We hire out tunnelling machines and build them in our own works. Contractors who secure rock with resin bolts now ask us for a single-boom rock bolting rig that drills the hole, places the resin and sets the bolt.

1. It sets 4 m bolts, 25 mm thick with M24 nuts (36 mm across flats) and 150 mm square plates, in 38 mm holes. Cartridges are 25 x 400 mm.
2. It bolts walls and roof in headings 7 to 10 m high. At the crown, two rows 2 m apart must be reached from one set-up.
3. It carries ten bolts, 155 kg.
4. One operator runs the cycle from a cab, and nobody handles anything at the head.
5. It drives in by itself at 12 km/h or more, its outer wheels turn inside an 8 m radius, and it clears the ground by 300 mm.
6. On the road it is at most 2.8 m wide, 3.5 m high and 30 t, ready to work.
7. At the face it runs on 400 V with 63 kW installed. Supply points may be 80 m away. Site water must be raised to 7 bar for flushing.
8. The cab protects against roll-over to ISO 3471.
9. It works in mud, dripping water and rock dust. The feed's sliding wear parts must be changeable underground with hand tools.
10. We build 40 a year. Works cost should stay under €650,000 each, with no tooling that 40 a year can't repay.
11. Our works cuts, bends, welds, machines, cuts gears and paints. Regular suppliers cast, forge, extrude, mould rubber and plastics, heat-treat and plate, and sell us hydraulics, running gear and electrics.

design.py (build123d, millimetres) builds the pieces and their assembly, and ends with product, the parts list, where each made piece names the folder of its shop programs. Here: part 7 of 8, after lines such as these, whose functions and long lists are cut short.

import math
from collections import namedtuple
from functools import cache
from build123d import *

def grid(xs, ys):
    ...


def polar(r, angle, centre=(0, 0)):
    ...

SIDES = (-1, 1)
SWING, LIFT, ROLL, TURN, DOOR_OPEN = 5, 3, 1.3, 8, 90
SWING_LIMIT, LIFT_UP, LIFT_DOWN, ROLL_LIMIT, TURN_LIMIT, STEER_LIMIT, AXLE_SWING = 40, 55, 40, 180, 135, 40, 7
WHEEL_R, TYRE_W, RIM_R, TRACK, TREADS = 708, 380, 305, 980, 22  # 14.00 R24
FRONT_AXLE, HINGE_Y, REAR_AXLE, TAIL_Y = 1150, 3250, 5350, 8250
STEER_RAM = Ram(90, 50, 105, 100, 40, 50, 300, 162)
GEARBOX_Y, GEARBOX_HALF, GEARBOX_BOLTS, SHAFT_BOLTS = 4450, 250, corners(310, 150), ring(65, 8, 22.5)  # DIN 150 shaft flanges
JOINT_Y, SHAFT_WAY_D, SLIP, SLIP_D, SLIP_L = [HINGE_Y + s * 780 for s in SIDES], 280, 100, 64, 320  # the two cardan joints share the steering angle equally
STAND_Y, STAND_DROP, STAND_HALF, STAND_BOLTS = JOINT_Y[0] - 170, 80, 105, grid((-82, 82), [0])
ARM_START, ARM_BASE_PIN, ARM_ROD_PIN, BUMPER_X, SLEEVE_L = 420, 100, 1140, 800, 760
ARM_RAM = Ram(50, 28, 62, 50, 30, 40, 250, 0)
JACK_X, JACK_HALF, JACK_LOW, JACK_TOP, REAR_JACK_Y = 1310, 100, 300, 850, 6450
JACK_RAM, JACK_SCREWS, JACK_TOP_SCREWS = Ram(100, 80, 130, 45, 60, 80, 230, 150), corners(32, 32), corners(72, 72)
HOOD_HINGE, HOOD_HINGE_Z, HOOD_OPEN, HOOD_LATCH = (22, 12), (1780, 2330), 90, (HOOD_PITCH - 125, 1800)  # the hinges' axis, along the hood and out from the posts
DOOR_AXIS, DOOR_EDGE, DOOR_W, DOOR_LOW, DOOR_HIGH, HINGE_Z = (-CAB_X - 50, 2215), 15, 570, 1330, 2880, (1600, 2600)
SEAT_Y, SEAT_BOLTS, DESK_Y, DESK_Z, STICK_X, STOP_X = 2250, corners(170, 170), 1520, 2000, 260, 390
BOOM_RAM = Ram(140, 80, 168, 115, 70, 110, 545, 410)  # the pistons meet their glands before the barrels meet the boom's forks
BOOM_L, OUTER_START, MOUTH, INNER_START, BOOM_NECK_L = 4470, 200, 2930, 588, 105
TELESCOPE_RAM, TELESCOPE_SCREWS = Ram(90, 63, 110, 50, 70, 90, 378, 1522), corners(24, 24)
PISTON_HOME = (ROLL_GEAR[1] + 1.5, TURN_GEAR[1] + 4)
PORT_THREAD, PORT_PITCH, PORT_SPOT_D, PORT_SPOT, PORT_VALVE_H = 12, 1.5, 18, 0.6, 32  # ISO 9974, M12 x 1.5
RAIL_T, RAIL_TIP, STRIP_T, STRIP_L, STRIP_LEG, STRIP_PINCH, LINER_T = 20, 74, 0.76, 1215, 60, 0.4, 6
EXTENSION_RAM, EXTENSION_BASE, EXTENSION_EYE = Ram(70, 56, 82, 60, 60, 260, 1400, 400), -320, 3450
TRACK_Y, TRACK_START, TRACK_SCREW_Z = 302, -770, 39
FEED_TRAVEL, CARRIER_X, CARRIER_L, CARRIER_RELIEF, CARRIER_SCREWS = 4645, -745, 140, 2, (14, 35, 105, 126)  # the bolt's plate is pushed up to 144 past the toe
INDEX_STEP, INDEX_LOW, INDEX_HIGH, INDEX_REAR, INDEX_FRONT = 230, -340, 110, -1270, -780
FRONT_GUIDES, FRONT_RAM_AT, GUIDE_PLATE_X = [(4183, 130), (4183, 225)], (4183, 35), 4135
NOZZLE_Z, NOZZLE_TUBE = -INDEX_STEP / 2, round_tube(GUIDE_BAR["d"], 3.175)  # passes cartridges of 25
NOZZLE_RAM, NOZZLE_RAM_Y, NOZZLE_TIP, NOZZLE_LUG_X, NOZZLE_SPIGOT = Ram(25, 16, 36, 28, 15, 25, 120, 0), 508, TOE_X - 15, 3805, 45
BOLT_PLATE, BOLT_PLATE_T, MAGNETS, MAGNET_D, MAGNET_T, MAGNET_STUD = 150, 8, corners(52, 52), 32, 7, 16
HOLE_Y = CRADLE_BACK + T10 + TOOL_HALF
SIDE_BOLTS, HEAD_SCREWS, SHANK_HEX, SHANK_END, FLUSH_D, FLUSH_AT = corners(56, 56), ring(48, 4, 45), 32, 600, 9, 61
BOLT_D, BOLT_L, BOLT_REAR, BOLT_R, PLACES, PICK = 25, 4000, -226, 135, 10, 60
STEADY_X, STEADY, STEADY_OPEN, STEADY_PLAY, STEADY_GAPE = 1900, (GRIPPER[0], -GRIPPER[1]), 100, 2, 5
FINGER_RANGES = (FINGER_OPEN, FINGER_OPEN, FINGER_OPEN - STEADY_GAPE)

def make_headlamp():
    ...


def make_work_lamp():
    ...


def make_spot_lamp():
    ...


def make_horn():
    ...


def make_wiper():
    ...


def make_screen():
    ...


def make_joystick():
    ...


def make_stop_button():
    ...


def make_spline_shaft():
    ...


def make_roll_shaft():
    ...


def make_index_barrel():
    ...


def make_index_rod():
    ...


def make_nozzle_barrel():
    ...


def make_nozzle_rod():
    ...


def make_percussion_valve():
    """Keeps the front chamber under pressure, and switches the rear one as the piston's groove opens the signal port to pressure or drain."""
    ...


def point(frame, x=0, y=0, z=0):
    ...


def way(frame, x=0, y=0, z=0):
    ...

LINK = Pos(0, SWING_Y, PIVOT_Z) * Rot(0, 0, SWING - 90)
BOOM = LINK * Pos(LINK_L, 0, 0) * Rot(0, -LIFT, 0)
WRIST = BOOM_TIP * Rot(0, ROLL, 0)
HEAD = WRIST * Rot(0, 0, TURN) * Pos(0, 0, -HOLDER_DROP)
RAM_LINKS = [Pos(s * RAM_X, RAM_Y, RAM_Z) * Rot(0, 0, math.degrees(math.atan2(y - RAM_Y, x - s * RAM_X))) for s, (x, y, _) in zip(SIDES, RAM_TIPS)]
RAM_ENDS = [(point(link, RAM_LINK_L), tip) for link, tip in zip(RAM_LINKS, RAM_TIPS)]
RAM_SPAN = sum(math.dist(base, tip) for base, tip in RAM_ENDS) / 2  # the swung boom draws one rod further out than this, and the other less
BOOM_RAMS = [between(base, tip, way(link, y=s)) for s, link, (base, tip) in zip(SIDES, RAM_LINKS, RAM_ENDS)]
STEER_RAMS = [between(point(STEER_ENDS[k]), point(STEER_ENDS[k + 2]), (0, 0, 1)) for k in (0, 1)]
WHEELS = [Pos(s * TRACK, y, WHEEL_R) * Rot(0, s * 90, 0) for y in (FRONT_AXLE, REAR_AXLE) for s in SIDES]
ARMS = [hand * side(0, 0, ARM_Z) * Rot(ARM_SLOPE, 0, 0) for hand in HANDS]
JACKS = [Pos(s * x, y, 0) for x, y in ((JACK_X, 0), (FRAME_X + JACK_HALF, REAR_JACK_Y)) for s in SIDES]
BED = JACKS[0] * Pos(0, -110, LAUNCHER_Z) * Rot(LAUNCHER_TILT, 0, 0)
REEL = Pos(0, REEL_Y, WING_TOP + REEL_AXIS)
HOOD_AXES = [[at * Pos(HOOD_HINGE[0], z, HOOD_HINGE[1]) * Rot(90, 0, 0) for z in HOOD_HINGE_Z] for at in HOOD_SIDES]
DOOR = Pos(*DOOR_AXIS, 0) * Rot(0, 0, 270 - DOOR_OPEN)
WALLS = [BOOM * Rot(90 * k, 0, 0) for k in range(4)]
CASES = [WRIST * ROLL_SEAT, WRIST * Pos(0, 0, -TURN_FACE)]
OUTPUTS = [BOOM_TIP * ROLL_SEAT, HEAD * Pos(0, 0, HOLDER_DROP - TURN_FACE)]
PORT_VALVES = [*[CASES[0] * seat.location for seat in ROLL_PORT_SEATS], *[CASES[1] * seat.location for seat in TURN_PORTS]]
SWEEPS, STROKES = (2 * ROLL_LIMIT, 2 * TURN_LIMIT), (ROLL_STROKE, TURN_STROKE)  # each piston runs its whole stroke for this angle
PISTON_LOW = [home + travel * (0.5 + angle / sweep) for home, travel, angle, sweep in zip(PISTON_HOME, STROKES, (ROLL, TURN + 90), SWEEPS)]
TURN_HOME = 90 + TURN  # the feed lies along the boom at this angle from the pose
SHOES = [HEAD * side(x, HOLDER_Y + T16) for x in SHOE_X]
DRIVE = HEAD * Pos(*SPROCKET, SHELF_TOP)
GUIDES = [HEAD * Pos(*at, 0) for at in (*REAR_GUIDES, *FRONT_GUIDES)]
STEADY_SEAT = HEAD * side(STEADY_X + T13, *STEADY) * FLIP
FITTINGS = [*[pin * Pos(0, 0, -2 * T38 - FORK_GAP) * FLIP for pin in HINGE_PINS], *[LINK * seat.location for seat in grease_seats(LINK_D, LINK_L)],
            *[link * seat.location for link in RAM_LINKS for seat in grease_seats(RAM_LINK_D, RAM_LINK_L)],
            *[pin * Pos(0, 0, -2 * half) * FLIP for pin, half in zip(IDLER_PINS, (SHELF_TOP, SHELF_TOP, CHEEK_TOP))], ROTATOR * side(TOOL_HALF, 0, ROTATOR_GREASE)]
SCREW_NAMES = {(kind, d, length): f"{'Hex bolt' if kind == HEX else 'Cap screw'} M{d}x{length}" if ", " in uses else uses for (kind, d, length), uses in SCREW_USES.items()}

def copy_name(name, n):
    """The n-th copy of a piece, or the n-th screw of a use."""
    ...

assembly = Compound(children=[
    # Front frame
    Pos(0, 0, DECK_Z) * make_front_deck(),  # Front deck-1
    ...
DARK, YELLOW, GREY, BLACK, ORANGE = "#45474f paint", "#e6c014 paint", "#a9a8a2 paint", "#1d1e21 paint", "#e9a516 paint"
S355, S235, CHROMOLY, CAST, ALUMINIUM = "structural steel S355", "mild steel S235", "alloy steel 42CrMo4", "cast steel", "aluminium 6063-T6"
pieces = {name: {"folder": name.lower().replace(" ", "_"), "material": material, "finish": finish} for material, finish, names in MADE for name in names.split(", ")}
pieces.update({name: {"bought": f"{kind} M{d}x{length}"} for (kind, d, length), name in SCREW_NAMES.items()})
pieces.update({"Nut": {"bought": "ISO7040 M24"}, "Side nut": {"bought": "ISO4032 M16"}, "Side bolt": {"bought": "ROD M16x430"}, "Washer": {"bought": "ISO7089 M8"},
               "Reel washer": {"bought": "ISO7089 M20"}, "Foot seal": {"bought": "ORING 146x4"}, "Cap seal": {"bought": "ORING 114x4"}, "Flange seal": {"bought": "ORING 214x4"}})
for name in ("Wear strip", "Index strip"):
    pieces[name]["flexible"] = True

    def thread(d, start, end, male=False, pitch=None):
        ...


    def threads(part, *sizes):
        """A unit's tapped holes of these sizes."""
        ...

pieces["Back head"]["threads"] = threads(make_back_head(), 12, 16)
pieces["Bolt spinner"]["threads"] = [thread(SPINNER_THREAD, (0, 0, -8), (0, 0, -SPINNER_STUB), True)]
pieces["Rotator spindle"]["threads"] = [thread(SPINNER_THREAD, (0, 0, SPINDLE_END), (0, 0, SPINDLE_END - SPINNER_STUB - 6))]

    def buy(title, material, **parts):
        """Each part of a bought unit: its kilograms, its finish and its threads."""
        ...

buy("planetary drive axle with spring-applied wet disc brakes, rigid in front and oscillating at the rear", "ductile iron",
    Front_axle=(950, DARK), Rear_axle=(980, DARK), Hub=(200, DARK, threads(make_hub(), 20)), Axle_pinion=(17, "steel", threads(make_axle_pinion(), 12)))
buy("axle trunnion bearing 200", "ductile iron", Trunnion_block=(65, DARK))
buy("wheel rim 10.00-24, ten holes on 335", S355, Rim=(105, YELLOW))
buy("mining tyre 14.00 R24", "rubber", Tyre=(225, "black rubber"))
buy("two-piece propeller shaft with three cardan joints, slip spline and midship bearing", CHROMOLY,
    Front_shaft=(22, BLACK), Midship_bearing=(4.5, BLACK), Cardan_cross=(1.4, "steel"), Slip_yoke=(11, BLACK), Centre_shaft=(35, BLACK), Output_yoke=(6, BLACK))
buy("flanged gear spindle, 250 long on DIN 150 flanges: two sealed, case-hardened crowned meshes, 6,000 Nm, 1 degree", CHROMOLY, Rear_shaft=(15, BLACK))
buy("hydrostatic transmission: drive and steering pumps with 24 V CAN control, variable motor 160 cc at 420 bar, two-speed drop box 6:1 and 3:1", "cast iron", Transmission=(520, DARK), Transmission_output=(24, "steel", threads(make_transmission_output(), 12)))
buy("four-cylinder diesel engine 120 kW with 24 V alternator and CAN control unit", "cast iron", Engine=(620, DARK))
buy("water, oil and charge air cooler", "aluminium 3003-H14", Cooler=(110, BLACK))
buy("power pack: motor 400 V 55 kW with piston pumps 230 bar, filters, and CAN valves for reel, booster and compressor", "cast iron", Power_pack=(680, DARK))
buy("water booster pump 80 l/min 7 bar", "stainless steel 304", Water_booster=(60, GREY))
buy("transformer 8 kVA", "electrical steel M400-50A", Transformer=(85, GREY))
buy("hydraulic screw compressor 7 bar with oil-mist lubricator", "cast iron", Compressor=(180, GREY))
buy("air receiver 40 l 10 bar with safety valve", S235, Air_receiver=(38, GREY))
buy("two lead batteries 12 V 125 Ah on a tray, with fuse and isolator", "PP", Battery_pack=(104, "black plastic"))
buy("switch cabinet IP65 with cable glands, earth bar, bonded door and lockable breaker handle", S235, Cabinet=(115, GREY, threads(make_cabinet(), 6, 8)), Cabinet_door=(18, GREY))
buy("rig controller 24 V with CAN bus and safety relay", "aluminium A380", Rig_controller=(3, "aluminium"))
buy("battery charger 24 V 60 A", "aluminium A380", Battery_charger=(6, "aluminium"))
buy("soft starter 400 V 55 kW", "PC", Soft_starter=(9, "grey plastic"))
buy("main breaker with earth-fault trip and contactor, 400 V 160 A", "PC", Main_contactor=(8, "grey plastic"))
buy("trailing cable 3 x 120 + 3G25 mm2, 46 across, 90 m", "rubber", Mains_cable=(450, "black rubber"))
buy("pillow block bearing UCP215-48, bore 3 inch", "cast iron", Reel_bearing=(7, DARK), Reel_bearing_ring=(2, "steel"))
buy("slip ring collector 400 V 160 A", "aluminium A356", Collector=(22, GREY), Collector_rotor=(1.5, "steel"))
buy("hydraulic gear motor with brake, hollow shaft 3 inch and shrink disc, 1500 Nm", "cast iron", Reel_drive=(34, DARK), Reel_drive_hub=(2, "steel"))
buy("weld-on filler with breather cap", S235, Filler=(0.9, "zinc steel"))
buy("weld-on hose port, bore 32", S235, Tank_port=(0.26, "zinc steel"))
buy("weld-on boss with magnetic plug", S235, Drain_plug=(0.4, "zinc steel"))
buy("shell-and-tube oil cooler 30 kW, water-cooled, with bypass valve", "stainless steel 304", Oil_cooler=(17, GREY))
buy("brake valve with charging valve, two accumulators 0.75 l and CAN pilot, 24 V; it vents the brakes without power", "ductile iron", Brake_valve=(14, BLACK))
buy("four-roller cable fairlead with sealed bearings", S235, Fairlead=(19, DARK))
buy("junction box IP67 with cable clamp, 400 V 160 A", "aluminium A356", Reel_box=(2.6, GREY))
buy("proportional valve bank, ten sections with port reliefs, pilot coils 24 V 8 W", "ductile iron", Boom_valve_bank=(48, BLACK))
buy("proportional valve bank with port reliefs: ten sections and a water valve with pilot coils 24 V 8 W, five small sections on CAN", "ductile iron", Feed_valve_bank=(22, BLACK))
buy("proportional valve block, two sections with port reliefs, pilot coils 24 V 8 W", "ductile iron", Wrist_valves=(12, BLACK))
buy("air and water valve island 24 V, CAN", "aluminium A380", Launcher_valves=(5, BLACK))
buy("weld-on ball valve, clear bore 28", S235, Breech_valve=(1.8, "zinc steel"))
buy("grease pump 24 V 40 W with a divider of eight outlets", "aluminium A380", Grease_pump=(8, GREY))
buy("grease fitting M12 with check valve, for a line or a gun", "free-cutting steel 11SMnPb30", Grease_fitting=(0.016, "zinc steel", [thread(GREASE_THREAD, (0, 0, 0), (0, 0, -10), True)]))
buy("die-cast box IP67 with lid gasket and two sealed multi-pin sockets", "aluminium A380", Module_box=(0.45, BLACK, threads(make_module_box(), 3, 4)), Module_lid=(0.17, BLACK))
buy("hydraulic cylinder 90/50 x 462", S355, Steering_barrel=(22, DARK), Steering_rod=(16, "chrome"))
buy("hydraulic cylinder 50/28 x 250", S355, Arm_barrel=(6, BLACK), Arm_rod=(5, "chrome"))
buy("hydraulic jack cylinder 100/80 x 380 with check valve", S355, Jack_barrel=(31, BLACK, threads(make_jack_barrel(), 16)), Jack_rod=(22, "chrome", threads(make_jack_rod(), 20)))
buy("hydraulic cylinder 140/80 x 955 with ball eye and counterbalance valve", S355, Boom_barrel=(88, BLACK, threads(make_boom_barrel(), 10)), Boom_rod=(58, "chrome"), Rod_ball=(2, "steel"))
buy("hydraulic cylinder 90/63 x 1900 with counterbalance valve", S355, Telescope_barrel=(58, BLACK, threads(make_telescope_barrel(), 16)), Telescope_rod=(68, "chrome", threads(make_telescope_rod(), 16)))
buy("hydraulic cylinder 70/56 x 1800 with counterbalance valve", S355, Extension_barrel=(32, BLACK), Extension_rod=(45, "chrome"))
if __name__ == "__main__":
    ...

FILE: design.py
    buy("hydraulic cylinder 40/25 x 235 with check valve and position sensor", S355, Index_barrel=(3.4, BLACK, threads(make_index_barrel(), 8)), Index_rod=(1.9, "chrome", threads(make_index_rod(), 12)))
    buy("rotary actuator cartridge 360 degrees: helical spline lead screw, sleeve piston with its seals, and ring gear", CHROMOLY,
        Roll_ring_gear=(9.5, "steel"), Roll_piston=(28, "steel"), Roll_shaft=(61, "steel", threads(make_roll_shaft(), 16)))
    buy("rotary actuator cartridge 270 degrees: helical spline lead screw and sleeve piston with its seals", CHROMOLY, Spline_piston=(21, "steel"), Spline_shaft=(44, "steel", threads(make_spline_shaft(), 16)))
    buy("rotary piston seal for bore 220, groove 204.5 x 6.3: NBR ring with a hard PTFE running face, 300 bar at a gap of 0.25", "rubber NBR", Pressure_seal=(0.045, "black rubber"))
    buy("split guide ring 220 x 217 x 25, PTFE-filled fabric strip", "phenolic laminate", Rotary_bearing=(0.034, "#6b4a2b plastic"))
    buy("port-mounted counterbalance valve on a hollow screw M12 x 1.5, 30 l/min 350 bar, with its bonded seal", "ductile iron",
        Port_valve=(0.2, BLACK, [thread(PORT_THREAD, (0, 0, 0), (0, 0, -12), True, PORT_PITCH)]))
    buy("hardened dowel pin ISO 8734, 16 x 40", CHROMOLY, Dowel=(0.063, "steel"))
    buy("diametral encoder magnet 12 x 2", "steel C45", Encoder_magnet=(0.002, "zinc steel"))
    buy("flat dirt seal 234 x 248 x 3.6", "rubber NBR", Dirt_seal=(0.024, "black rubber"))
    buy("hydraulic motor with planetary reducer and brake, 1000 Nm", "ductile iron", Feed_motor=(19, YELLOW), Feed_motor_shaft=(1.5, "steel"))
    buy("sprocket 16B-1, 14 teeth, bore 40 with keyway and set screws", "steel C45", Sprocket=(1.9, "steel"))
    buy("roller chain 16B-1, 429 pitches with outer plates at both ends", "steel C45", Chain=(29, "blackened steel"))
    buy("hardened pin for roller chain 16B-1, 8.28 x 38", CHROMOLY, Chain_pin=(0.016, "steel"))
    buy("large washer ISO 7093-1 M16, 17 x 50 x 3", S235, Rod_washer=(0.041, "zinc steel"))
    buy("orbital motor 100 cm3, SAE A", "ductile iron", Drill_motor=(6, BLACK), Drill_motor_shaft=(0.5, "steel"))
    buy("orbital motor 160 cm3, SAE A", "ductile iron", Bolt_motor=(7.5, BLACK), Bolt_motor_shaft=(0.5, "steel"))
    buy("orbital motor 160 cm3 with brake and encoder, SAE A", "ductile iron", Carousel_motor=(11, YELLOW), Carousel_motor_shaft=(0.5, "steel"))
    buy("hydraulic vane actuator 100 degrees 250 Nm with adjustable end stops, hexagon shaft 17", "ductile iron", Gripper_actuator=(4, BLACK), Gripper_vane=(0.2, "steel"))
    buy("hydraulic cylinder 25/16 x 120", S355, Nozzle_barrel=(0.9, BLACK, threads(make_nozzle_barrel(), 12)), Nozzle_rod=(0.3, "chrome", threads(make_nozzle_rod(), 10)))
    buy("ferrite pot magnet 32 x 7 with M6 stud, 80 N", S235, Plate_magnet=(0.03, "zinc steel", [thread(6, (0, 0, 0), (0, 0, -MAGNET_STUD), True)]))
    buy("hydraulic vane actuator 180 degrees 30 Nm with adjustable end stops, knurled shaft 14", "ductile iron", Finger_actuator=(0.55, BLACK), Finger_vane=(0.15, "steel"))
    buy("pilot-operated shuttle valve 80 l/min 250 bar, with its port O-rings", "ductile iron", Percussion_valve=(3.6, BLACK, threads(make_percussion_valve(), 20)))
    buy("rod guide cartridge 38 x 55 with inner and outer seals", "phosphor bronze", Rear_piston_guide=(0.65, "bronze"))
    buy("rod guide cartridge 42 x 55 with inner and outer seals", "phosphor bronze", Front_piston_guide=(0.5, "bronze"))
    buy("flushing seal cartridge 38 x 50: two cup seals and a lantern ring", "phosphor bronze", Flushing_seal=(0.4, "bronze"))
    buy("diaphragm accumulator 250 bar", CHROMOLY, Accumulator=(1.6, BLACK, [thread(20, (0, 0, 0), (0, 0, -22), True)]))
    buy("shank adapter R38 with flushing port", CHROMOLY, Shank=(2.1, "steel", [thread(38, (0, 0, SHANK_END), (0, 0, SHANK_END - 70), True)]))
    buy("hollow drill rod R38 to R32 with button bit 38", CHROMOLY, Drill_rod=(29, "blackened steel", [thread(38, (0, 0, 0), (0, 0, -70))]))
    buy("rock bolt 25 x 4000 with M24 shear-pin nut", "steel C45", Rock_bolt=(15.5, "blackened steel"))
    buy("rock bolt plate 150 x 150 x 8", S235, Bolt_plate=(1.36, "zinc steel"))
    pieces["Rotary bearing"]["flexible"] = True
    pieces["Rock bolt"]["prop"] = pieces["Bolt plate"]["prop"] = True
    buy("absolute angle sensor 24 V, CAN, with lever", "aluminium A380", Angle_sensor=(0.4, BLACK, [thread(10, (0, 0, 0), (0, 0, -16), True)]), Sensor_lever=(0.2, "zinc steel"))
    buy("draw-wire sensor 5 m with M6 wire end, 24 V, CAN", "aluminium A380", Wire_sensor=(1.2, BLACK))

    buy("absolute magnetic encoder 24 V, CAN", "aluminium A380", Wrist_encoder=(0.15, BLACK))
    buy("multiturn magnetic encoder on a bracket, 24 V, CAN", "aluminium A380", Feed_encoder=(0.6, GREY))
    buy("LED headlamp 24 V 40 W", "aluminium A380", Headlamp=(0.9, "white plastic", threads(make_headlamp(), 8)))
    buy("oblong LED work lamp 24 V 70 W", "aluminium A380", Work_lamp=(1.2, "white plastic", threads(make_work_lamp(), 8)))
    buy("round LED lamp 24 V 35 W with stud", "aluminium A380", Roof_lamp=(0.4, "white plastic", [thread(8, (0, 0, 0), (0, 0, -12), True)]))
    buy("round LED lamp 24 V 35 W", "aluminium A380", Spot_lamp=(0.4, "white plastic", threads(make_spot_lamp(), 8)))
    buy("horn 24 V 20 W", "ABS", Horn=(0.7, "#e6c014 plastic", threads(make_horn(), 8)))
    buy("wiper 24 V 30 W with arm", "aluminium A380", Wiper=(2.4, BLACK, threads(make_wiper(), 8)))
    buy("suspension seat with armrests", S235, Seat=(48, "black plastic"))
    buy("touch screen 15 inch 24 V", "PC", Screen=(4, "black plastic", threads(make_screen(), 8)))
    buy("joystick 24 V, CAN", "PA6", Joystick=(0.8, "black plastic", threads(make_joystick(), 8)))
    buy("floor pedal with two sensors, 24 V, CAN", "aluminium A380", Pedal=(1.6, BLACK))
    buy("emergency stop button in a box, two break contacts", "PC", Stop_button=(0.25, "#c0281e plastic", threads(make_stop_button(), 8)))
    buy("cable grommet 7 in 16, for sheet of 3", "rubber", Grommet=(0.002, "black rubber"))
    buy("rubber cabin mount 110 with steel sleeve", "rubber", Cabin_mount=(0.6, "black rubber"))
    buy("weld-on torque hinge 30 Nm with stop", S235, Fixed_hinge=(1.6, DARK), Moving_hinge=(0.3, DARK))
    buy("weld-on torque hinge 12 Nm with stop", S235, Hood_hinge=(0.2, DARK), Hood_leaf=(0.2, DARK))
    buy("weld-on paddle latch with lock", S235, Hood_latch=(0.45, BLACK))
    buy("weld-on slam latch with inside lever", S235, Door_latch=(0.5, BLACK))
    buy("weld-on striker plate", S235, Door_striker=(0.08, "zinc steel"))
    buy("weld-on door handle", S235, Door_handle=(0.6, BLACK))
    buy("laminated windscreen 24 mm", "glass", Windscreen=(57, "clear"))
    for name, kg in (("Rear_window", 19), ("Side_window", 6.4), ("Middle_window", 8.8), ("Upper_door_glass", 7), ("Lower_door_glass", 7.7)):
        buy(f"{name.replace('_', ' ').lower()}, safety glass 8 mm", "glass", **{name: (kg, "clear")})

    # ============================================================ Order of assembly, with each copy's body and joins
    bodies, joins = {"front": []}, []
    UP, DOWN, LEFT, RIGHT, FORE, AFT = (0, 0, 1), (0, 0, -1), (-1, 0, 0), (1, 0, 0), (0, -1, 0), (0, 1, 0)
    OUT, HAND = (LEFT, RIGHT), ("left", "right")
    ALONG, BACK, TOOLWARD, HOLDERWARD, OVER, UNDER = (way(HEAD, *v) for v in (RIGHT, LEFT, AFT, FORE, UP, DOWN))
    TIPWARD, ROOTWARD, BOOM_LEFT, BOOM_RIGHT, BOOM_UP, BOOM_DOWN = (way(BOOM, *v) for v in (RIGHT, LEFT, FORE, AFT, UP, DOWN))

    def named(text):
        """Copies from a list such as "Pin-1..3, Post-2, Plate"; without a number, the first."""
        copies = []
        for item in text.split(", "):
            name, _, numbers = item.partition("-")
            first, _, last = (numbers or "1").partition("..")
            copies += [copy_name(name, n) for n in range(int(first), int(last or first) + 1)]
        return copies

    def run(name, k, count, start=0):
        """The k-th set of count copies."""
        return f"{name}-{start + k * count + 1}..{start + (k + 1) * count}"

    def put(body, text, toward=UP, travel=None, in_place=None, path=None, **held):
        """One step; a bought unit's parts name a body each. Joins pair off where both lists are as long."""
        copies = named(text)
        for name, copy in zip(body if isinstance(body, list) else [body] * len(copies), copies):
            bodies.setdefault(name, []).append(copy)
        for kind, others in held.items():
            others = named(others)
            joins.extend([a, b, kind] for a, b in (zip(copies, others) if len(others) == len(copies) else grid(copies, others)))
        travel = travel or next((length + 5 for (_, _, length), name in SCREW_NAMES.items() if copies[0].startswith(name + "-")), 300)
        return {"put": copies, **({"in_place": in_place} if in_place else {"path": path} if path else {"from": toward, "travel": travel})}

    def singly(place, text, *args, **held):
        return [place(copy, *args, **held) for copy in named(text)]

    def shaft_bolts(body, k, y):
        """Each comes down beside the shaft and goes in along it."""
        return [put(body, f"Shaft bolt-{8 * k + n + 1}", path=[(0, y, 0), (math.copysign(250, x), 0, 0), (0, 0, -1500 if k == 3 else 1500)]) for n, (x, _) in enumerate(SHAFT_BOLTS)]

    def group(name, toward, *steps, travel=1000):
        return [{"group": name, "steps": list(steps)}, {"put": ["@" + name], **({"path": toward} if isinstance(toward, list) else {"from": toward, "travel": travel})}]

    def on(body):
        return lambda *args, **held: put(body, *args, **held)

    def each(steps, count=2):
        return [step for k in range(count) for step in steps(k)]

    front, rear, door, boom, inner, wrist, holder, feed = map(on, ("front", "rear", "door", "boom", "inner boom", "wrist", "holder", "feed"))
    index, guides, carrier, carousel, gripper = map(on, ("index", "front index", "carrier", "carousel", "gripper"))
    drill, rotator, nozzle = on("drill cradle"), on("bolt cradle"), on("nozzle")

    def greased(body, *numbers):
        return [put(body, f"Grease fitting-{n}", way(FITTINGS[n - 1], z=1), 15) for n in numbers]

    def idler(k):
        return group(f"idler {k + 1}", TOOLWARD, feed(f"Idler-{k + 1}"), *[feed(f"Idler bush-{2 * k + n}", toward, press=f"Idler-{k + 1}") for n, toward in ((1, OVER), (2, UNDER))], travel=300)

    def wheel(k):
        body, out = f"wheel {k + 1}", OUT[k % 2]
        return [*group(body, out, put(body, f"Rim-{k + 1}"), put(body, f"Tyre-{k + 1}", in_place="opened", clamp=f"Rim-{k + 1}")), put(body, run("Wheel bolt", k, 10), out)]

    def jack_housing(body, k, **held):
        return [put(body, f"Jack post-{k + 1}", OUT[k % 2], **held), put(body, f"Jack cap-{k + 1}", weld=f"Jack post-{k + 1}"), put(body, f"Jack collar-{k + 1}", DOWN, weld=f"Jack post-{k + 1}")]

    def jack(body, k):
        foot = f"jack {k + 1}"
        return [put([body, foot], f"Jack barrel-{k + 1}, Jack rod-{k + 1}", DOWN), put(body, run("Jack screw", k, 4)), put(foot, f"Jack foot-{k + 1}", DOWN), put(foot, f"Foot screw-{k + 1}", DOWN)]

    def jack_arm(k):
        body, n = f"{HAND[k]} arm", k + 1
        return [*group(body, way(ARMS[k], z=1), put(body, f"Jack arm-{n}"), *jack_housing(body, k, weld=f"Jack arm-{n}"), *jack(body, k),
                       put(["front", body], f"Arm barrel-{n}, Arm rod-{n}", way(ARMS[k], z=-1)), put(body, f"Arm rod bolt-{n}", FORE), put(body, f"Nut-{n}", AFT)), front(f"Arm base bolt-{n}", FORE)]

    def module(place, k, toward):
        return [place(f"Module box-{k + 1}", toward), place(run("Box screw", k, 4), toward), place(f"Module board-{k + 1}", toward), place(run("Board screw", k, 4), toward),
                place(f"Module lid-{k + 1}", toward), place(run("Lid screw", k, 4), toward)]

    def tank(kind, k, *more):
        return group(f"{kind} tank", UP, rear(f"{kind} tank floor"), rear(f"{kind} tank shell", weld=f"{kind} tank floor"),
                     *[rear(f"{kind} tank end-{n + 1}", OUT[n], weld=f"{kind} tank shell, {kind} tank floor") for n in (0, 1)], rear(f"Filler-{k}", weld=f"{kind} tank shell"),
                     rear(f"Tank port-{k}", FORE, weld=f"{kind} tank shell"), *more)

    def hood_door(k):
        body, out, sheet = f"hood door {k + 1}", OUT[k // 4], f"Hood door-{k + 1}"
        post = f"Hood post-{k + 2}"  # behind the left doors, ahead of the right ones
        joins.extend([a, b, "weld"] for name, b in (("Hood hinge", post), ("Hood leaf", sheet)) for a in named(run(name, k, 2)))
        return group(body, out, put(body, sheet), put(body, f"Hood latch-{k + 1}", out, weld=sheet), put(["rear", "rear", body, body], f"{run('Hood hinge', k, 2)}, {run('Hood leaf', k, 2)}", out))

    def ram(k):
        link, barrel_body, n, (base, _) = f"{HAND[k]} ram link", f"{HAND[k]} barrel", k + 1, BOOM_RAMS[k]
        bushes = [put(link, f"Link bush-{4 * k + j + 1}", way(RAM_LINKS[k], *v), press=f"Ram link-{n}") for j, v in enumerate((UP, DOWN, FORE, AFT))]
        return [*group(link, FORE, put(link, f"Ram link-{n}"), *bushes, *greased(link, 2 * k + 5, 2 * k + 6)), front(f"Link pin-{n}"), front(run("Pin keeper", k, 2)),
                put([barrel_body, f"{HAND[k]} rod", "boom"], f"Boom barrel-{n}, Boom rod-{n}, Rod ball-{n}", DOWN),
                put(barrel_body, f"Clevis pin-{n}", way(base, x=1)), put(barrel_body, run("Pin keeper", k + 2, 2), way(base, x=1))]

    def roll_cartridge(top, low):
        return [put(["wrist", "head roll piston", "inner boom"], "Roll ring gear, Roll piston, Roll shaft"), *singly(wrist, "Flange seal-1..2", in_place="opened", press="Roll ring gear"),
                wrist("Roll housing", top, 400), wrist("Roll barrel", low, 400), *singly(wrist, "Flange screw-25..48", low)]

    def turn_cartridge(top, low):
        return [wrist("Rotary housing"), put(["head turn piston", "holder"], "Spline piston, Spline shaft", top, 540)]

    def rotary_unit(k):
        """Built up round its cartridge, bolted into the elbow, and closed by its output flange. Flange and shaft are then reamed together from outside, dowelled, and marked as a pair."""
        shaft, n, top, low = (inner, holder)[k], k + 1, way(CASES[k], z=1), way(CASES[k], z=-1)
        core, foot, flange = (("Roll shaft", "Roll barrel", "Output flange-1"), ("Spline shaft", "Rotary housing", "Output cup-1"))[k]
        ringed = lambda copy, j: [shaft(copy), shaft(f"Thrust washer-{2 * k + j}", (top, low)[j - 1]), *singly(shaft, f"Pressure seal-{2 * k + j}, Rotary bearing-{2 * k + j}", in_place="opened")]
        return [wrist(run("Dowel", k, 4, 12), low, press="Elbow"),
                *group(f"rotary unit {n}", low, *(roll_cartridge, turn_cartridge)[k](top, low), *singly(shaft, f"Foot seal-{n}, Cap seal-{n}", in_place="opened", press=core),
                       shaft(f"Cap shim-{n}", top), *group(f"end cap {n}", top, *ringed(f"End cap-{n}", 2)), shaft(run("End cap screw", k, 10), top), shaft(f"Encoder magnet-{n}", top, glue=f"End cap-{n}"),
                       wrist(run("Bridge spacer", k, 2), top), wrist(f"Encoder bridge-{n}", top), wrist(run("Bridge screw", k, 2), top), wrist(f"Wrist encoder-{n}", top), wrist(run("Encoder screw", k, 2), top)),
                *singly(wrist, ("Roll screw-1..20", "Housing screw-1..20")[k], low), wrist(f"Dirt seal-{n}", low, glue=foot),
                *group(f"output {n}", low, *ringed(flange, 1)), shaft(run("Shaft screw", k, 12), low), shaft(run("Dowel", k, 6), low, press=core)]

    def lined(place, name, k, first, ways):
        """A slide's two liners and the screws that keep them."""
        return [place(run(f"{name} liner", k, 2), (BACK, ALONG)[k], 500), *[place(f"Retainer-{first + j}", ways[j]) for j in (0, 1)]]

    def cradle(place, k):
        return [place(f"Cradle plate-{k + 1}", HOLDERWARD), place(run("Catch bar", k, 2), HOLDERWARD, weld=f"Cradle plate-{k + 1}"), place(f"Cradle-{k + 1}", HOLDERWARD),
                place(run("Tool screw", k, 3), HOLDERWARD), *lined(place, "Cradle", k, 7 + 2 * k, (UNDER, OVER))]

    front_frame = [
        front("Front deck"), front("Front side plate-1..2", DOWN, weld="Front deck"), front("Front axle seat", DOWN, weld="Front side plate-1..2"), front("Front belly", DOWN, weld="Front side plate-1..2"),
        front("Bearing stand", AFT, weld="Front belly"), front("Front bulkhead", AFT, weld="Front side plate-1..2, Front deck, Front belly"), front("Nose plate", FORE, weld="Front side plate-1..2, Front deck"),
        front("Console bulkhead", DOWN, weld="Front side plate-1..2, Front deck"), *singly(front, "Console gusset-1..2", weld="Nose plate, Front deck"),
        front("Hinge lug-1..4, Steering lug-1..4", AFT, weld="Front bulkhead"),
        front("Bumper plate-1", FORE, weld="Nose plate"), front("Sleeve strip-1..4", FORE, weld="Bumper plate-1"), front("Bumper plate-2", FORE, weld="Sleeve strip-1..4"),
        front("Headlamp hood-1..2", weld="Bumper plate-1"), *[front(f"Fender-{k + 1}", OUT[k], weld=f"Front side plate-{k + 1}") for k in (0, 1)], front("Splash guard", weld="Front deck"), front("Splash screw-1..3", FORE),
        front("Stringer-1..2", LEFT, weld="Front side plate-1"), front("Tread-1..4", LEFT, weld="Stringer-1..2"),
        front("Headlamp-1..2", FORE), front("Lamp bolt-1..2", AFT),
        put(["front", "wheel 1", "wheel 2", "front shaft"], "Front axle, Hub-1..2, Axle pinion-1", DOWN, 700), front("Axle bolt-1..8", DOWN),
        put(["front shaft", "front", "cardan cross", "rear cross", "slip yoke", "centre shaft", "driveline"], "Front shaft, Midship bearing, Cardan cross-1..2, Slip yoke, Centre shaft, Output yoke", AFT, 1800),
        *[front(f"Bearing bolt-{k + 1}", path=[(0, 0, 60), (s * 170, 0, 0), (0, -900, 0), (0, 0, -1500)]) for k, s in enumerate(SIDES)],
        *[put("front shaft", f"Shaft bolt-{n + 1}", path=[(0, 40, 0), (math.copysign(250, x), 0, 0), (0, -120, 0), (0, 0, -1500)]) for n, (x, _) in enumerate(SHAFT_BOLTS)],
        front("Air receiver, Boom valve bank, Grease pump"), front("Unit bolt-1..10"), *module(front, 0, UP)]
    rear_frame = group(
        "rear frame", AFT, rear("Rear bulkhead"), rear("Rear side plate-1..2", AFT, weld="Rear bulkhead"), rear("Tail side plate-1..2", AFT, weld="Rear side plate-1..2"),
        rear("Cross plate", weld="Rear side plate-1..2, Tail side plate-1..2"), rear("Tail plate", AFT, weld="Tail side plate-1..2"), rear("Rear belly", DOWN, weld="Rear side plate-1..2, Rear bulkhead"),
        rear("Tail guard", DOWN, weld="Tail side plate-1..2"), rear("Rear axle seat", weld="Rear side plate-1..2"), rear("Hinge tongue-1..2, Steering lug-5..8", FORE, weld="Rear bulkhead"),
        rear("Front wing-1..2", weld="Rear side plate-1..2"), rear("Rear wing-1..2", weld="Tail side plate-1..2"),
        *each(lambda k: [rear(f"Outrigger-{3 * k + 1}", OUT[k], weld=f"Rear side plate-{k + 1}, Front wing-{k + 1}"), rear(f"Outrigger-{3 * k + 2}..{3 * k + 3}", OUT[k], weld=f"Tail side plate-{k + 1}"),
                         rear(f"Hood post-{5 * k + 1}..{5 * k + 3}", weld=f"Front wing-{k + 1}"), rear(f"Hood post-{5 * k + 4}..{5 * k + 5}", weld=f"Rear wing-{k + 1}"),
                         *jack_housing("rear", k + 2, weld=f"Tail side plate-{k + 1}")]),
        rear("Hinge bush-1, Hinge bush-3", press="Hinge tongue-1..2"), rear("Hinge bush-2, Hinge bush-4", DOWN, press="Hinge tongue-1..2"),
        *group("transmission", UP, put(["rear", "driveline"], "Transmission, Transmission output"), put("driveline", "Rear shaft", AFT), *singly(on("driveline"), "Shaft bolt-17..24", AFT), travel=1400),
        rear("Engine bolt-1..4"), rear("Cooler", UP, 500), rear("Unit bolt-11..14", FORE), rear("Engine", UP, 1000), rear("Engine bolt-5..8"),
        *group("rear axle", DOWN, put(["rear axle", "wheel 3", "wheel 4", "driveline"], "Rear axle, Hub-3..4, Axle pinion-2"), rear("Trunnion block-1", FORE), rear("Trunnion block-2", AFT)),
        rear("Axle bolt-9..12", DOWN), *shaft_bolts("driveline", 3, -40), travel=1200)
    chassis = [
        front("Hinge pin-1", DOWN), front("Big keeper-1..2", DOWN), front("Hinge pin-2"), front("Big keeper-3..4"), *greased("front", 1, 2), *shaft_bolts("driveline", 1, -40),
        *[put([f"{HAND[k]} steering barrel", f"{HAND[k]} steering rod"], f"Steering barrel-{k + 1}, Steering rod-{k + 1}", OUT[k]) for k in (0, 1)],
        front("Steering pin-1..2"), front("Steering keeper-1..2"), rear("Steering pin-3..4"), rear("Steering keeper-3..4"),
        *each(jack_arm), *jack("rear", 2), *jack("rear", 3), *each(wheel, 4), put("right arm", "Jack hood"), put("right arm", "Jack top bolt-5..8")]
    launcher, bed_up = on("left arm"), way(BED, z=1)
    fittings = [
        *group("launcher", UP, launcher("Launcher base"), launcher("Launcher cheek-1..2", weld="Launcher base"), launcher("Launcher bed", weld="Launcher cheek-1..2"),
               launcher("Launcher barrel", bed_up, weld="Launcher bed"), launcher("Breech valve", way(BED, y=1), weld="Launcher barrel"), launcher("Launcher valves", bed_up), launcher("Launcher bolt-1..4", bed_up),
               *group("launcher hood", bed_up, launcher("Launcher hood"), launcher("Launcher front", way(BED, y=-1), weld="Launcher hood")), *[launcher(run("Launcher screw", k, 2), OUT[k]) for k in (0, 1)]),
        launcher("Jack top bolt-1..4"),
        rear("Brake valve, Oil cooler"), *singly(rear, "Unit bolt-47..50"),
        *group("cabinet", UP, put("rear", "Cabinet"), rear("Rig controller, Battery charger, Soft starter, Main contactor", LEFT), rear("Gear screw-1..8", LEFT), rear("Cabinet door", LEFT), rear("Cabinet screw-1..4", LEFT)),
        rear("Power pack, Transformer, Water booster, Compressor, Battery pack"), *tank("Fuel", 2),
        *tank("Oil", 1, rear("Tank port-3..4", LEFT, weld="Oil tank end-1"), rear("Tank port-5", FORE, weld="Oil tank shell"), rear("Drain plug-1..2", RIGHT, weld="Oil tank end-2")),
        *singly(rear, "Unit bolt-15..46"), rear("Fairlead", AFT), rear("Unit bolt-51..54", AFT),
        *group("reel", UP, put("reel", "Reel drum"), *[put("reel", f"Reel flange-{k + 1}", OUT[k], weld="Reel drum") for k in (0, 1)], put("reel", "Reel shaft", LEFT, weld="Reel flange-1..2"),
               put("reel", "Mains cable", in_place="wound"), put("reel", "Reel box", LEFT), put("reel", "Reel box screw-1..4", LEFT),
               *[put(["rear", "reel"], f"Reel bearing-{k + 1}, Reel bearing ring-{k + 1}", OUT[k]) for k in (0, 1)],
               put(["rear", "reel"], "Collector, Collector rotor", LEFT), put(["rear", "reel"], "Reel drive, Reel drive hub", RIGHT)),
        rear("Reel washer-1..8"), rear("Reel bolt-1..8"), rear("Hood wall", FORE), rear("Panel bolt-17..20", FORE), rear("Stop button-2..3", FORE, 100), rear("Desk bolt-6..7", AFT),
        *each(lambda k: group(f"roof {k + 1}", UP, rear(f"Hood roof-{k + 1}"), rear(run("Roof rib", k, 3), DOWN, weld=f"Hood roof-{k + 1}")), 4), *each(lambda k: [rear(run("Panel bolt", k, 8), OUT[k])]), *each(hood_door, 8)]
    cabin = [
        front("Cabin mount-1..6"),
        *group("cabin", UP, front("Cabin floor"), front("Cabin post-1..6", weld="Cabin floor"), front("Side header-1..2", weld="Cabin post-1, Cabin post-4"),
               front("Rear header", weld="Side header-1..2, Cabin post-3, Cabin post-6"), front("Front header", weld="Side header-1..2"), front("Corner post-1..2", DOWN, weld="Front header"),
               front("Front sill", FORE, weld="Corner post-1..2"), front("Rear sill", AFT, weld="Cabin post-3, Cabin post-6"),
               *[front(run("Side sill", k, 2), OUT[k], weld=f"Cabin post-{3 * k + 1}..{3 * k + 2}") for k in (0, 1)], front("Middle sill", RIGHT, weld="Cabin post-4..5"),
               front("Desk post", weld="Cabin floor"), front("Desk", weld="Desk post"), front("Front panel", FORE, weld="Corner post-1..2"), front("Rear panel", AFT, weld="Cabin post-3, Cabin post-6"),
               *[front(f"Front quarter-{k + 1}, Rear quarter-{k + 1}", OUT[k], weld=f"Cabin post-{3 * k + 1}..{3 * k + 2}") for k in (0, 1)], front("Middle panel", RIGHT, weld="Cabin post-4..5"),
               *[front(f"Lamp bracket-{k + 1}", OUT[k], weld=f"Corner post-{k + 1}") for k in (0, 1)], front("Spot bracket-1..2", LEFT, weld="Corner post-1, Front quarter-1"),
               front("Door striker", AFT, weld="Cabin post-1"), front("Grab rail", LEFT, weld="Front quarter-1"),
               *group("door", LEFT, door("Door stile-1"), door("Door rail-1..3", LEFT, weld="Door stile-1"), door("Door stile-2", LEFT, weld="Door rail-1..3"), door("Door handle", AFT, weld="Door stile-2"),
                      door("Door latch", FORE, weld="Door stile-2"),
                      put(["front", "front", "door", "door"], "Fixed hinge-1..2, Moving hinge-1..2", AFT)),
               front("Screen, Joystick-1..2, Stop button", UP, 1200), front("Desk bolt-1..5", path=[(0, 0, -30), (0, 300, 0), (0, 0, 1300)]),
               front("Windscreen", FORE, glue="Corner post-1..2"), front("Rear window", AFT, glue="Rear header"), front("Middle window", RIGHT, glue="Side header-2"),
               *[front(run("Side window", k, 2), OUT[k], glue=f"Side header-{k + 1}") for k in (0, 1)], door("Upper door glass, Lower door glass", AFT, glue="Door stile-1"),
               *group("window guard", FORE, front("Guard rib-1..2"), front("Guard rail-1..2", AFT, weld="Guard rib-1"), front("Guard bar-1..8", LEFT, 1400, weld="Guard rib-1..2")), front("Cabin bolt-5..8", FORE),
               front("Grommet", FORE, 20), front("Wiper", DOWN, 750), front("Lamp bolt-9..10", path=[(0, 150, 0), (0, 0, 1300)]), front("Work lamp-1..4, Spot lamp, Horn, Roof lamp-1..2", FORE), front("Lamp bolt-3..8", AFT)),
        front("Mount bolt-1..6"), front("Pedal-1..2", path=[(0, 0, 100), (0, 450, 0), (0, 0, 1900)]), front("Seat bolt-5..8"), front("Seat", UP, 1900), *[front(f"Seat bolt-{n + 1}", path=[(0, 0, 30), (math.copysign(250, x), 0, 0), (0, 0, 1900)]) for n, (x, _) in enumerate(SEAT_BOLTS)],
        front("Cabin roof"), front("Cabin bolt-1..4")]
    joins += [[f"Fixed hinge-{n}", "Cabin post-2", "weld"] for n in (1, 2)] + [[f"Moving hinge-{n}", "Door stile-1", "weld"] for n in (1, 2)] + [[f"Guard rail-{n}", "Guard rib-2", "weld"] for n in (1, 2)]
    joins += [[ring_name, "Reel shaft-1", "press"] for ring_name in named("Reel bearing ring-1..2, Collector rotor, Reel drive hub")]
    wall_ways = [way(wall, z=1) for wall in WALLS]
    boom_steps = [
        *group("boom plate", FORE, front("Boom plate"), front("Swing lug-1..2, Ram lug-1..4", FORE, weld="Boom plate"), front("Swing web", FORE, weld="Boom plate, Swing lug-1..2"),
               *each(lambda k: [front(f"Ram web-{k + 1}", FORE, weld=f"Boom plate, {run('Ram lug', k, 2)}"),
                                *singly(front, run("Lug rib", k, 2), FORE, weld=f"Boom plate, Swing lug-{k + 1}"), *singly(front, run("Lug rib", k, 2, 4), FORE, weld=f"Boom plate, Ram lug-{2 * k + 1}")])),
        front("Plate bolt-1..12", FORE),
        *group("link", FORE, put("link", "Boom link"), *[put("link", f"Boom bush-{j + 1}", way(LINK, *v), press="Boom link") for j, v in enumerate((UP, DOWN, FORE, AFT))], *greased("link", 3, 4)),
        front("Swing pin"), front("Big keeper-5..6"), put(["front", "link"], "Angle sensor-1, Sensor lever-1"),
        *group("boom", TIPWARD, boom("Outer boom"), boom("Boom bulkhead", ROOTWARD, weld="Outer boom"), boom("Boom collar", TIPWARD, weld="Outer boom"),
               boom("Boom fork-1, Boom ear-1, Hose hook-1..3", BOOM_LEFT, weld="Outer boom"), boom("Boom fork-2, Boom ear-2", BOOM_RIGHT, weld="Outer boom"),
               boom("Centre ear", BOOM_DOWN, weld="Outer boom"), boom("Hose tray", BOOM_UP, weld="Outer boom"), boom("Wire sensor", BOOM_UP), boom("Sensor screw-1..2", BOOM_UP),
               *group("inner boom", TIPWARD, inner("Inner boom"), inner("Boom end plate", TIPWARD, weld="Inner boom"), inner("Boom neck", TIPWARD, weld="Boom end plate"), inner("Neck flange-1", TIPWARD, weld="Boom neck"),
                      *each(lambda k: [inner(f"Pad shim-{k + 1}", wall_ways[k]), inner(f"Front pad-{k + 5}", wall_ways[k]), inner(run("Pad screw", k, 2), wall_ways[k])], 4),
                      put(["boom", "inner boom"], "Telescope barrel, Telescope rod", ROOTWARD, 2830), inner("Telescope screw-5..8", TIPWARD), travel=2800),
               boom("Telescope screw-1..4", ROOTWARD), *singly(boom, "Front pad-1..4, Pad shim-5..8", TIPWARD), *[boom(run(name, k, 4), wall_ways[k], 30) for k in range(4) for name in ("Washer", "Pad bolt")],
               boom("Scraper-1", BOOM_UP), boom("Scraper-2", BOOM_DOWN), boom("Scraper bolt-1..8", TIPWARD)),
        boom("Lift pin", BOOM_LEFT), boom("Big keeper-7..8", BOOM_LEFT), put(["boom", "link"], "Angle sensor-2, Sensor lever-2", BOOM_LEFT), *each(ram), boom("Ear pin", BOOM_LEFT), boom("Pin keeper-9..10", BOOM_LEFT),
        *group("wrist", TIPWARD, wrist("Elbow"), wrist("Wrist shelf", ALONG, weld="Elbow"), wrist("Hose loop", OVER, weld="Elbow"), *each(rotary_unit),
               wrist("Bridge spacer-5..6", OVER), wrist("Turn cover", OVER), wrist("Cover screw-1..2", OVER), *[wrist(f"Port valve-{j + 1}", way(at, z=1), 20) for j, at in enumerate(PORT_VALVES)],
               wrist("Wrist valves", OVER), wrist("Valve screw-1..2", OVER), wrist("Boss screw-1", way(WRIST, x=-1))),
        *singly(inner, "Flange screw-1..24", ROOTWARD),
        *group("holder", UNDER, holder("Holder tube"), holder("Holder neck", OVER, weld="Holder tube"), holder("Neck flange-2", OVER, weld="Holder neck"), holder("Hose duct", UNDER, weld="Holder tube"),
               holder("Shoe seat-1..2", TOOLWARD, weld="Holder tube"), holder("Shoe-1..2", TOOLWARD), holder("Shoe bolt-1..8", HOLDERWARD), *each(lambda k: lined(holder, "Shoe", k, 1 + 2 * k, (OVER, UNDER)))),
        *singly(holder, "Neck screw-1..24", UNDER)]
    pinion, chuck, spindle = on("drill pinion"), on("drill chuck"), on("bolt spindle")
    feed_steps = [
        *group("beam", ALONG, feed("Feed beam"), *idler(2), feed("Track rail-1..2", TOOLWARD), feed("Track screw-1..16", TOOLWARD),
               *each(lambda k: singly(feed, run("Wear strip", k, 4), (OVER, UNDER)[k % 2], clamp=("Feed beam", "Feed beam", "Track rail-1", "Track rail-2")[k]), 4),
               feed("End stop", TOOLWARD), feed("End stop screw-1..2", TOOLWARD),
               *group("anchor", HOLDERWARD, feed("Anchor plate"), feed("Anchor lug-1..2", HOLDERWARD, weld="Anchor plate")), feed("Beam screw-1..4", HOLDERWARD), travel=1700),
        put(["holder", "feed"], "Extension barrel, Extension rod", ALONG, 1250), holder("Holder bolt", OVER), holder("Nut-3", UNDER), feed("Anchor bolt", OVER), feed("Nut-4", UNDER),
        *group("carrier", BACK, carrier("Carrier"), *group("dog", HOLDERWARD, carrier("Chain dog"), carrier("Chain pin-1..2", OVER, press="Chain dog")), carrier("Dog screw-1..4", TOOLWARD), *lined(carrier, "Carrier", 0, 5, (UNDER, OVER))),
        *group("heel", BACK, feed("Heel plate"), feed("Rear cheek-1..2", ALONG, weld="Heel plate"), feed("Heel rim, Heel stub, Tool guard", BACK, weld="Heel plate"), feed("Rim bolt-1..2", HOLDERWARD),
               feed("Tension block-1..2", TOOLWARD, weld="Rear cheek-1..2"), feed("Gate-1, Motor guard", UNDER, weld="Rear cheek-1"), feed("Gate-2", OVER, weld="Rear cheek-2"),
               feed("Lower back plate, Upper back plate", HOLDERWARD, weld="Rear cheek-1..2"), feed("Sensor shelf", HOLDERWARD, weld="Lower back plate"), feed("Shelf web-1..2", OVER, weld="Sensor shelf"),
               feed("Motor shelf", HOLDERWARD, weld="Upper back plate, Shelf web-1..2"), *[feed(f"Guide bush-{j + 1}", (OVER, UNDER)[j % 2], press=f"Rear cheek-{2 - j % 2}") for j in range(4)],
               *each(idler), feed("Idler pin-1..2", UNDER), feed("Idler keeper-1..2", UNDER), *greased("feed", 9, 10),
               put(["feed", "sprocket"], "Feed motor, Feed motor shaft", OVER), feed("Drive screw-1..6", OVER),
               put("sprocket", "Sprocket", UNDER, press="Feed motor shaft"), put("sprocket", "Encoder magnet-3", UNDER, glue="Feed motor shaft"), feed("Feed encoder", UNDER), feed("Bracket screw-1..2", UNDER)),
        feed("Dowel-27..28", UNDER, 45, press="Feed beam"), feed("Dowel-29..30", OVER, 45, press="Feed beam"), feed("Beam screw-5..8", UNDER), feed("Beam screw-9..12", OVER),
        put(["feed", "index"], "Index barrel-1, Index rod-1", UNDER), feed("Gland screw-1..4", path=[way(HEAD, z=32), way(HEAD, y=400)]), feed("Tension screw-1..2", path=[way(HEAD, x=-32), way(HEAD, y=400)]),
        *group("toe", ALONG, feed("Toe plate"), feed("Front cheek-1..2", BACK, weld="Toe plate"), *[feed(f"Guide bush-{j + 5}", (OVER, UNDER)[j % 2], press=f"Front cheek-{2 - j % 2}") for j in range(4)]),
        feed("Front idler pin", OVER), feed("Idler keeper-3", OVER), *greased("feed", 11), feed("Beam screw-13..16", UNDER), feed("Beam screw-17..20", OVER), feed("Chain", in_place="threaded"),
        put(["feed", "front index"], "Index barrel-2, Index rod-2", OVER, 450), feed("Gland screw-5..8", UNDER),
        *group("indexers", TOOLWARD, index("Index plate"), index("Upper index lug", OVER, weld="Index plate"), index("Lower index lug", UNDER, weld="Index plate"),
               index("Index stop-1, Index stop-3", UNDER, 50, weld="Upper index lug"), index("Index stop-2, Index stop-4", OVER, 50, weld="Lower index lug"), index("Index rail-1..4", TOOLWARD),
               index("Index screw-1..12", TOOLWARD), index("Stop screw-1..4", TOOLWARD), *[index(f"Index strip-{j + 1}", ALONG, 600, clamp=f"Index rail-{j + 1}") for j in range(4)],
               *group("rock drill", ALONG, drill("Drill cylinder"), put("impact piston", "Impact piston", BACK), drill("Rear piston guide", BACK), drill("Front piston guide", ALONG),
                      *group("back head", BACK, drill("Back head"), drill("Pinion bush-1", BACK, press="Back head"), drill("Dowel-21..22", ALONG, press="Back head")),
                      drill("Dowel-23..24", ALONG, press="Drill cylinder"), drill("Gear case", ALONG), drill("Chuck bush-1, Pinion bush-2, Dowel-25..26", ALONG, press="Gear case"),
                      chuck("Chuck", ALONG), pinion("Pinion shaft", ALONG, 420), *group("gear cover", ALONG, drill("Gear cover"), drill("Chuck bush-2, Pinion bush-3", BACK, press="Gear cover")),
                      drill("Side bolt-1..4", ALONG, 440), drill("Side nut-1..4", ALONG), chuck("Shank", ALONG),
                      *group("flushing head", ALONG, drill("Flushing head"), drill("Stop ring", BACK, press="Flushing head")), drill("Head screw-1..4", ALONG),
                      drill("Flushing seal", ALONG, press="Flushing head"), drill("Percussion valve", OVER), drill("Percussion screw-1..4", OVER), drill("Accumulator", OVER),
                      put(["drill cradle", "drill pinion"], "Drill motor, Drill motor shaft", BACK), drill("Motor screw-1..2", BACK), *cradle(drill, 0), chuck("Drill rod", ALONG)),
               *group("rotator", ALONG, rotator("Rotator housing"), rotator("Link bush-9", BACK, press="Rotator housing"), rotator("Link bush-10", ALONG, press="Rotator housing"), spindle("Rotator spindle", ALONG),
                      spindle("Spindle collar", BACK), spindle("Collar screw-1", UNDER, 60), put(["bolt cradle", "bolt spindle"], "Bolt motor, Bolt motor shaft", BACK), rotator("Motor screw-3..4", BACK),
                      spindle("Bolt spinner", ALONG), *greased("bolt cradle", 12), *cradle(rotator, 1)),
               *group("front index", ALONG, guides("Guide plate"), guides("Upper guide lug", OVER, weld="Guide plate"), guides("Lower guide lug", UNDER, weld="Guide plate"),
                      guides("Drill guide, Guide bush-10, Bolt funnel", BACK, press="Guide plate"), guides("Guide bush-9", ALONG, press="Guide plate"), guides("Centraliser", ALONG), guides("Plate magnet-1..4", ALONG),
                      put(["front index", "nozzle"], "Nozzle barrel, Nozzle rod", BACK), guides("Nozzle bolt", ALONG),
                      *group("nozzle", BACK, nozzle("Nozzle"), nozzle("Nozzle lug", BACK, weld="Nozzle")), nozzle("Nozzle screw", BACK), put("plate", "Bolt plate", ALONG))),
        index("Guide rod-1..2", OVER, 500), guides("Guide rod-3..4", OVER, 500),
        *[(index, guides)[j // 4](f"{name}-{j + 1}", (OVER, UNDER)[j % 2], 35) for j in range(8) for name in ("Rod washer", "Rod bolt")], index("Tip bolt-1", OVER), guides("Tip bolt-2", UNDER)]

    def hanger(k):
        n = k + 1
        return group(f"hanger {n}", ALONG, feed(f"Hanger-{n}"), feed(f"Beam foot-{k + 2}", OVER, weld=f"Hanger-{n}"), feed(f"Guard hoop-{n}", BACK, weld=f"Hanger-{n}"),
                     feed(f"Carousel bush-{n}", BACK, press=f"Hanger-{n}"), feed(f"Gripper bush-{n}", ALONG, press=f"Hanger-{n}"))

    def notched(k):
        return [*group(f"disc {k + 1}", ALONG, carousel(f"Notched disc-{k + 1}"), carousel(f"Disc hub-{k + 1}", ALONG, weld=f"Notched disc-{k + 1}")), carousel(f"Collar screw-{k + 2}", UNDER),
                carousel(f"Bolt clip-{k + 1}", ALONG), carousel(run("Washer", k, 5, 16), ALONG), carousel(run("Clip screw", k, 5), ALONG)]

    def finger(k, arm, behind, ahead, path=None):
        body, n = f"finger {k + 1}", k + 1
        return [put([arm, body], f"Finger actuator-{n}, Finger vane-{n}", behind, 60), put(arm, run("Finger screw", k, 2), behind), put(body, f"Finger-{n}", ahead, 60, path=path, press=f"Finger vane-{n}")]

    magazine = [
        *group("gripper bracket", UNDER, feed("Beam foot-4"), feed("Steady bracket-2", UNDER, weld="Beam foot-4")), feed("Foot bolt-13..16", UNDER),
        put(["feed", "front gripper"], "Gripper actuator-3, Gripper vane-3", BACK, 60), feed("Actuator screw-5..6", BACK),
        *group("carousel", UNDER, carousel("Carousel shaft"), carousel("Bolt rest", BACK, weld="Carousel shaft"), carousel("Carousel coupling", BACK, weld="Carousel shaft"), *notched(0),
               put("bolt", "Rock bolt", way(HEAD, 0, *polar(1, PICK)), 100), *hanger(0),
               *group("gripper", ALONG, gripper("Gripper shaft"), gripper("Gripper arm", ALONG, weld="Gripper shaft")), *notched(1), *hanger(1),
               *finger(0, "gripper", BACK, ALONG), feed("Thrust ring", BACK),
               *group("drive hanger", BACK, feed("Drive hanger"), feed("Beam foot-1", OVER, weld="Drive hanger"), feed("Disc sleeve", ALONG, weld="Drive hanger"), feed("End disc", ALONG, weld="Disc sleeve")),
               put(["feed", "carousel"], "Carousel motor, Carousel motor shaft", BACK), feed("Motor screw-5..6", BACK)),
        *singly(feed, "Foot bolt-1..4, Foot bolt-7..12", UNDER), feed("Foot bolt-5..6", path=[way(HEAD, z=-100), way(HEAD, y=-600)]),
        put(["feed", "gripper"], "Gripper actuator, Gripper vane", path=[way(HEAD, x=-45), way(HEAD, z=-30), way(HEAD, y=-600)]), feed("Actuator screw-1..2", path=[way(HEAD, x=-122), way(HEAD, z=-30), way(HEAD, y=-600)]),
        gripper("Vane screw", UNDER), put("front gripper", "Front gripper arm", ALONG, 60, press="Gripper vane-3"), *finger(1, "front gripper", BACK, ALONG),
        *group("hose stay", OVER, feed("Beam foot-5"), feed("Hose stay", OVER, weld="Beam foot-5")),
        *group("hose post", OVER, feed("Beam foot-6"), feed("Hose post", OVER, weld="Beam foot-6"), feed("Hose ring", OVER, weld="Hose post")),
        *group("steady bracket", OVER, feed("Beam foot-7"), feed("Steady bracket", OVER, weld="Beam foot-7")), feed("Foot bolt-17..28", OVER),
        put(["feed", "steady"], "Gripper actuator-2, Gripper vane-2", ALONG, 60), feed("Actuator screw-3..4", ALONG),
        put("steady", "Steady arm", BACK, 60, press="Gripper vane-2"), *finger(2, "steady", ALONG, BACK, [way(HEAD, x=-60), way(HEAD, z=-40), way(HEAD, y=800)]),
        feed("Feed valve bank", OVER), feed("Valve screw-3..6", OVER), *module(feed, 1, OVER)]
    order = [*front_frame, *rear_frame, *chassis, *fittings, *cabin, *boom_steps, *feed_steps, *magazine]

    # ============================================================ Joints and drives
    joints, drives = [], []

    def joint(name, kind, parent, at, axis, span=None, moves=None, **more):
        joints.append({"name": name, "type": kind, "on": parent, "moves": moves or name, "at": point(at), "axis": axis, **({"range": list(span)} if span else {}), **more})

    def drive(name, by, rated, peak, speed, brake=True, **more):
        drives.append({"joint": name, "by": named(by), "rated": rated, "peak": peak, "speed": speed, "brake": brake, **more})

    def stroke(cylinder, out=0):
        return -cylinder.pull - out, cylinder.push - out

    joint("steer", "hinge", "front", Pos(0, HINGE_Y, WHEEL_R), UP, (-STEER_LIMIT, STEER_LIMIT), "rear")
    drive("steer", "Steering barrel, Steering rod", 45000, 60000, 15, brake=False)
    joint("rear axle", "hinge", "rear", Pos(0, REAR_AXLE, WHEEL_R), AFT, (-AXLE_SWING, AXLE_SWING), holds_by="load")
    for k, at in enumerate(WHEELS):
        joint(f"wheel {k + 1}", "hinge", ("front", "rear axle")[k // 2], at, RIGHT)
    joint("driveline", "hinge", "rear", Pos(0, GEARBOX_Y, WHEEL_R), AFT)
    joint("front shaft", "hinge", "front", Pos(0, STAND_Y, WHEEL_R), AFT)
    drive("driveline", "Transmission, Transmission output", 3500, 5900, 7400)  # the engine turns the transmission's pumps, and the brakes sit in the axles
    joint("rear cross", "hinge", "driveline", Pos(0, JOINT_Y[1], WHEEL_R), RIGHT)
    joint("centre shaft", "hinge", "rear cross", Pos(0, JOINT_Y[1], WHEEL_R), UP)
    joint("slip yoke", "slide", "centre shaft", Pos(0, JOINT_Y[0] + SLIP_L, WHEEL_R), AFT, (-10, SLIP))
    joint("cardan cross", "hinge", "slip yoke", Pos(0, JOINT_Y[0], WHEEL_R), UP)
    for k, hand in enumerate(HAND):
        base, tip = STEER_RAMS[k]
        joint(f"{hand} steering barrel", "hinge", "front", base, UP)
        joint(f"{hand} steering rod", "slide", f"{hand} steering barrel", tip, way(tip, z=1), stroke(STEER_RAM))
        joint(f"{hand} arm", "slide", "front", ARMS[k] * Pos(0, 0, ARM_START), way(ARMS[k], z=1), stroke(ARM_RAM))
        drive(f"{hand} arm", f"Arm barrel-{k + 1}, Arm rod-{k + 1}", 24000, 31000, 80, brake=False)
    for k, at in enumerate(JACKS):
        joint(f"jack {k + 1}", "slide", ("left arm", "right arm", "rear", "rear")[k], at * Pos(0, 0, JACK_LOW), DOWN, stroke(JACK_RAM))
        drive(f"jack {k + 1}", f"Jack barrel-{k + 1}, Jack rod-{k + 1}", 140000, 180000, 60)
    joint("reel", "hinge", "rear", REEL, RIGHT)
    drive("reel", "Reel drive, Reel drive hub", 1100, 1500, 180)
    joint("door", "hinge", "front", DOOR * Pos(0, 0, HINGE_Z[0]), UP, (0, DOOR_OPEN), holds_by=named("Fixed hinge, Moving hinge"))
    for k, (at, _) in enumerate(HOOD_AXES):
        joint(f"hood door {k + 1}", "hinge", "rear", at, way(at, z=1), (0, HOOD_OPEN), holds_by=named(f"Hood hinge-{2 * k + 1}, Hood leaf-{2 * k + 1}"))
    joint("swing", "hinge", "front", LINK, UP, (-SWING_LIMIT - SWING, SWING_LIMIT - SWING), "link")
    joint("lift", "hinge", "link", BOOM, BOOM_LEFT, (-LIFT_DOWN - LIFT, LIFT_UP - LIFT), "boom", after={"swing": -SWING})

    drive("swing", "Boom barrel-1, Boom rod-1", 100000, 135000, 10, **{"with": "lift"})  # both cylinders, against each other
    drive("lift", "Boom barrel-2, Boom rod-2", 300000, 390000, 8, **{"with": "swing"})  # both cylinders together, at 180 and 230 bar
    for k, hand in enumerate(HAND):
        base, tip = BOOM_RAMS[k]
        joint(f"{hand} ram link", "hinge", "front", RAM_LINKS[k], UP)
        joint(f"{hand} barrel", "hinge", f"{hand} ram link", base, way(base, x=1))
        joint(f"{hand} rod", "slide", f"{hand} barrel", tip, way(tip, z=1), stroke(BOOM_RAM, round(math.dist(*RAM_ENDS[k]) - RAM_SPAN, 1)))
    joint("telescope", "slide", "boom", BOOM * Pos(MOUTH, 0, 0), TIPWARD, stroke(TELESCOPE_RAM), "inner boom")
    drive("telescope", "Telescope barrel, Telescope rod", 58000, 74000, 200)
    joint("head roll", "hinge", "inner boom", OUTPUTS[0], ROOTWARD, (-ROLL_LIMIT - ROLL, ROLL_LIMIT - ROLL), "wrist")
    joint("head turn", "hinge", "wrist", OUTPUTS[1], OVER, (-TURN_LIMIT - TURN_HOME, TURN_LIMIT - TURN_HOME), "holder")
    for k, name in enumerate(("head roll", "head turn")):
        joint(f"{name} piston", "slide", "wrist", CASES[k], way(CASES[k], z=1), (PISTON_HOME[k] - PISTON_LOW[k], PISTON_HOME[k] + STROKES[k] - PISTON_LOW[k]))
    # 210 and 230 bar on each piston, less 22 % (roll) and 24 % (turn) for splines, seals and bearings; the loaded feed, run right out, asks up to 16.5 kN m of the roll unit and 15 of the turn unit
    drive("head roll", "Roll ring gear, Roll shaft", 18800, 20600, 20)
    drive("head turn", "Rotary housing, Spline shaft", 15900, 17400, 20)
    joint("extension", "slide", "holder", SHOES[1], ALONG, stroke(EXTENSION_RAM), "feed")
    drive("extension", "Extension barrel, Extension rod", 22000, 27000, 200)  # its pushing port is relieved at 70 bar, a third of what buckles the rod, and its pulling port at 200 bar
    joint("steady", "hinge", "feed", STEADY_SEAT, ALONG, (0, STEADY_OPEN), after={"finger 3": FINGER_RANGES[2]})
    drive("steady", "Gripper actuator-2, Gripper vane-2", 200, 250, 120, brake=False)
    opened = {"finger 3": FINGER_RANGES[2], "steady": STEADY_OPEN}
    joint("index", "slide", "feed", GUIDES[0], OVER, (0, INDEX_STEP), after=opened)
    joint("front index", "slide", "feed", GUIDES[2], OVER, (0, INDEX_STEP))
    drive("index", "Index barrel-1, Index rod-1", 13000, 17000, 150)
    drive("front index", "Index barrel-2, Index rod-2", 13000, 17000, 150)
    joint("nozzle", "slide", "front index", HEAD * Pos(GUIDE_PLATE_X, HOLE_Y, NOZZLE_Z), ALONG, (0, NOZZLE_RAM.pull))
    drive("nozzle", "Nozzle barrel, Nozzle rod", 1100, 1400, 200, brake=False)  # its section is relieved at 50 bar
    joint("sprocket", "hinge", "feed", DRIVE, UNDER)
    joint("tool feed", "slide", "feed", HEAD * Pos(CARRIER_X, TRACK_Y + 0.6 * RAIL_T, 0), ALONG, (0, FEED_TRAVEL), "carrier", after=opened)
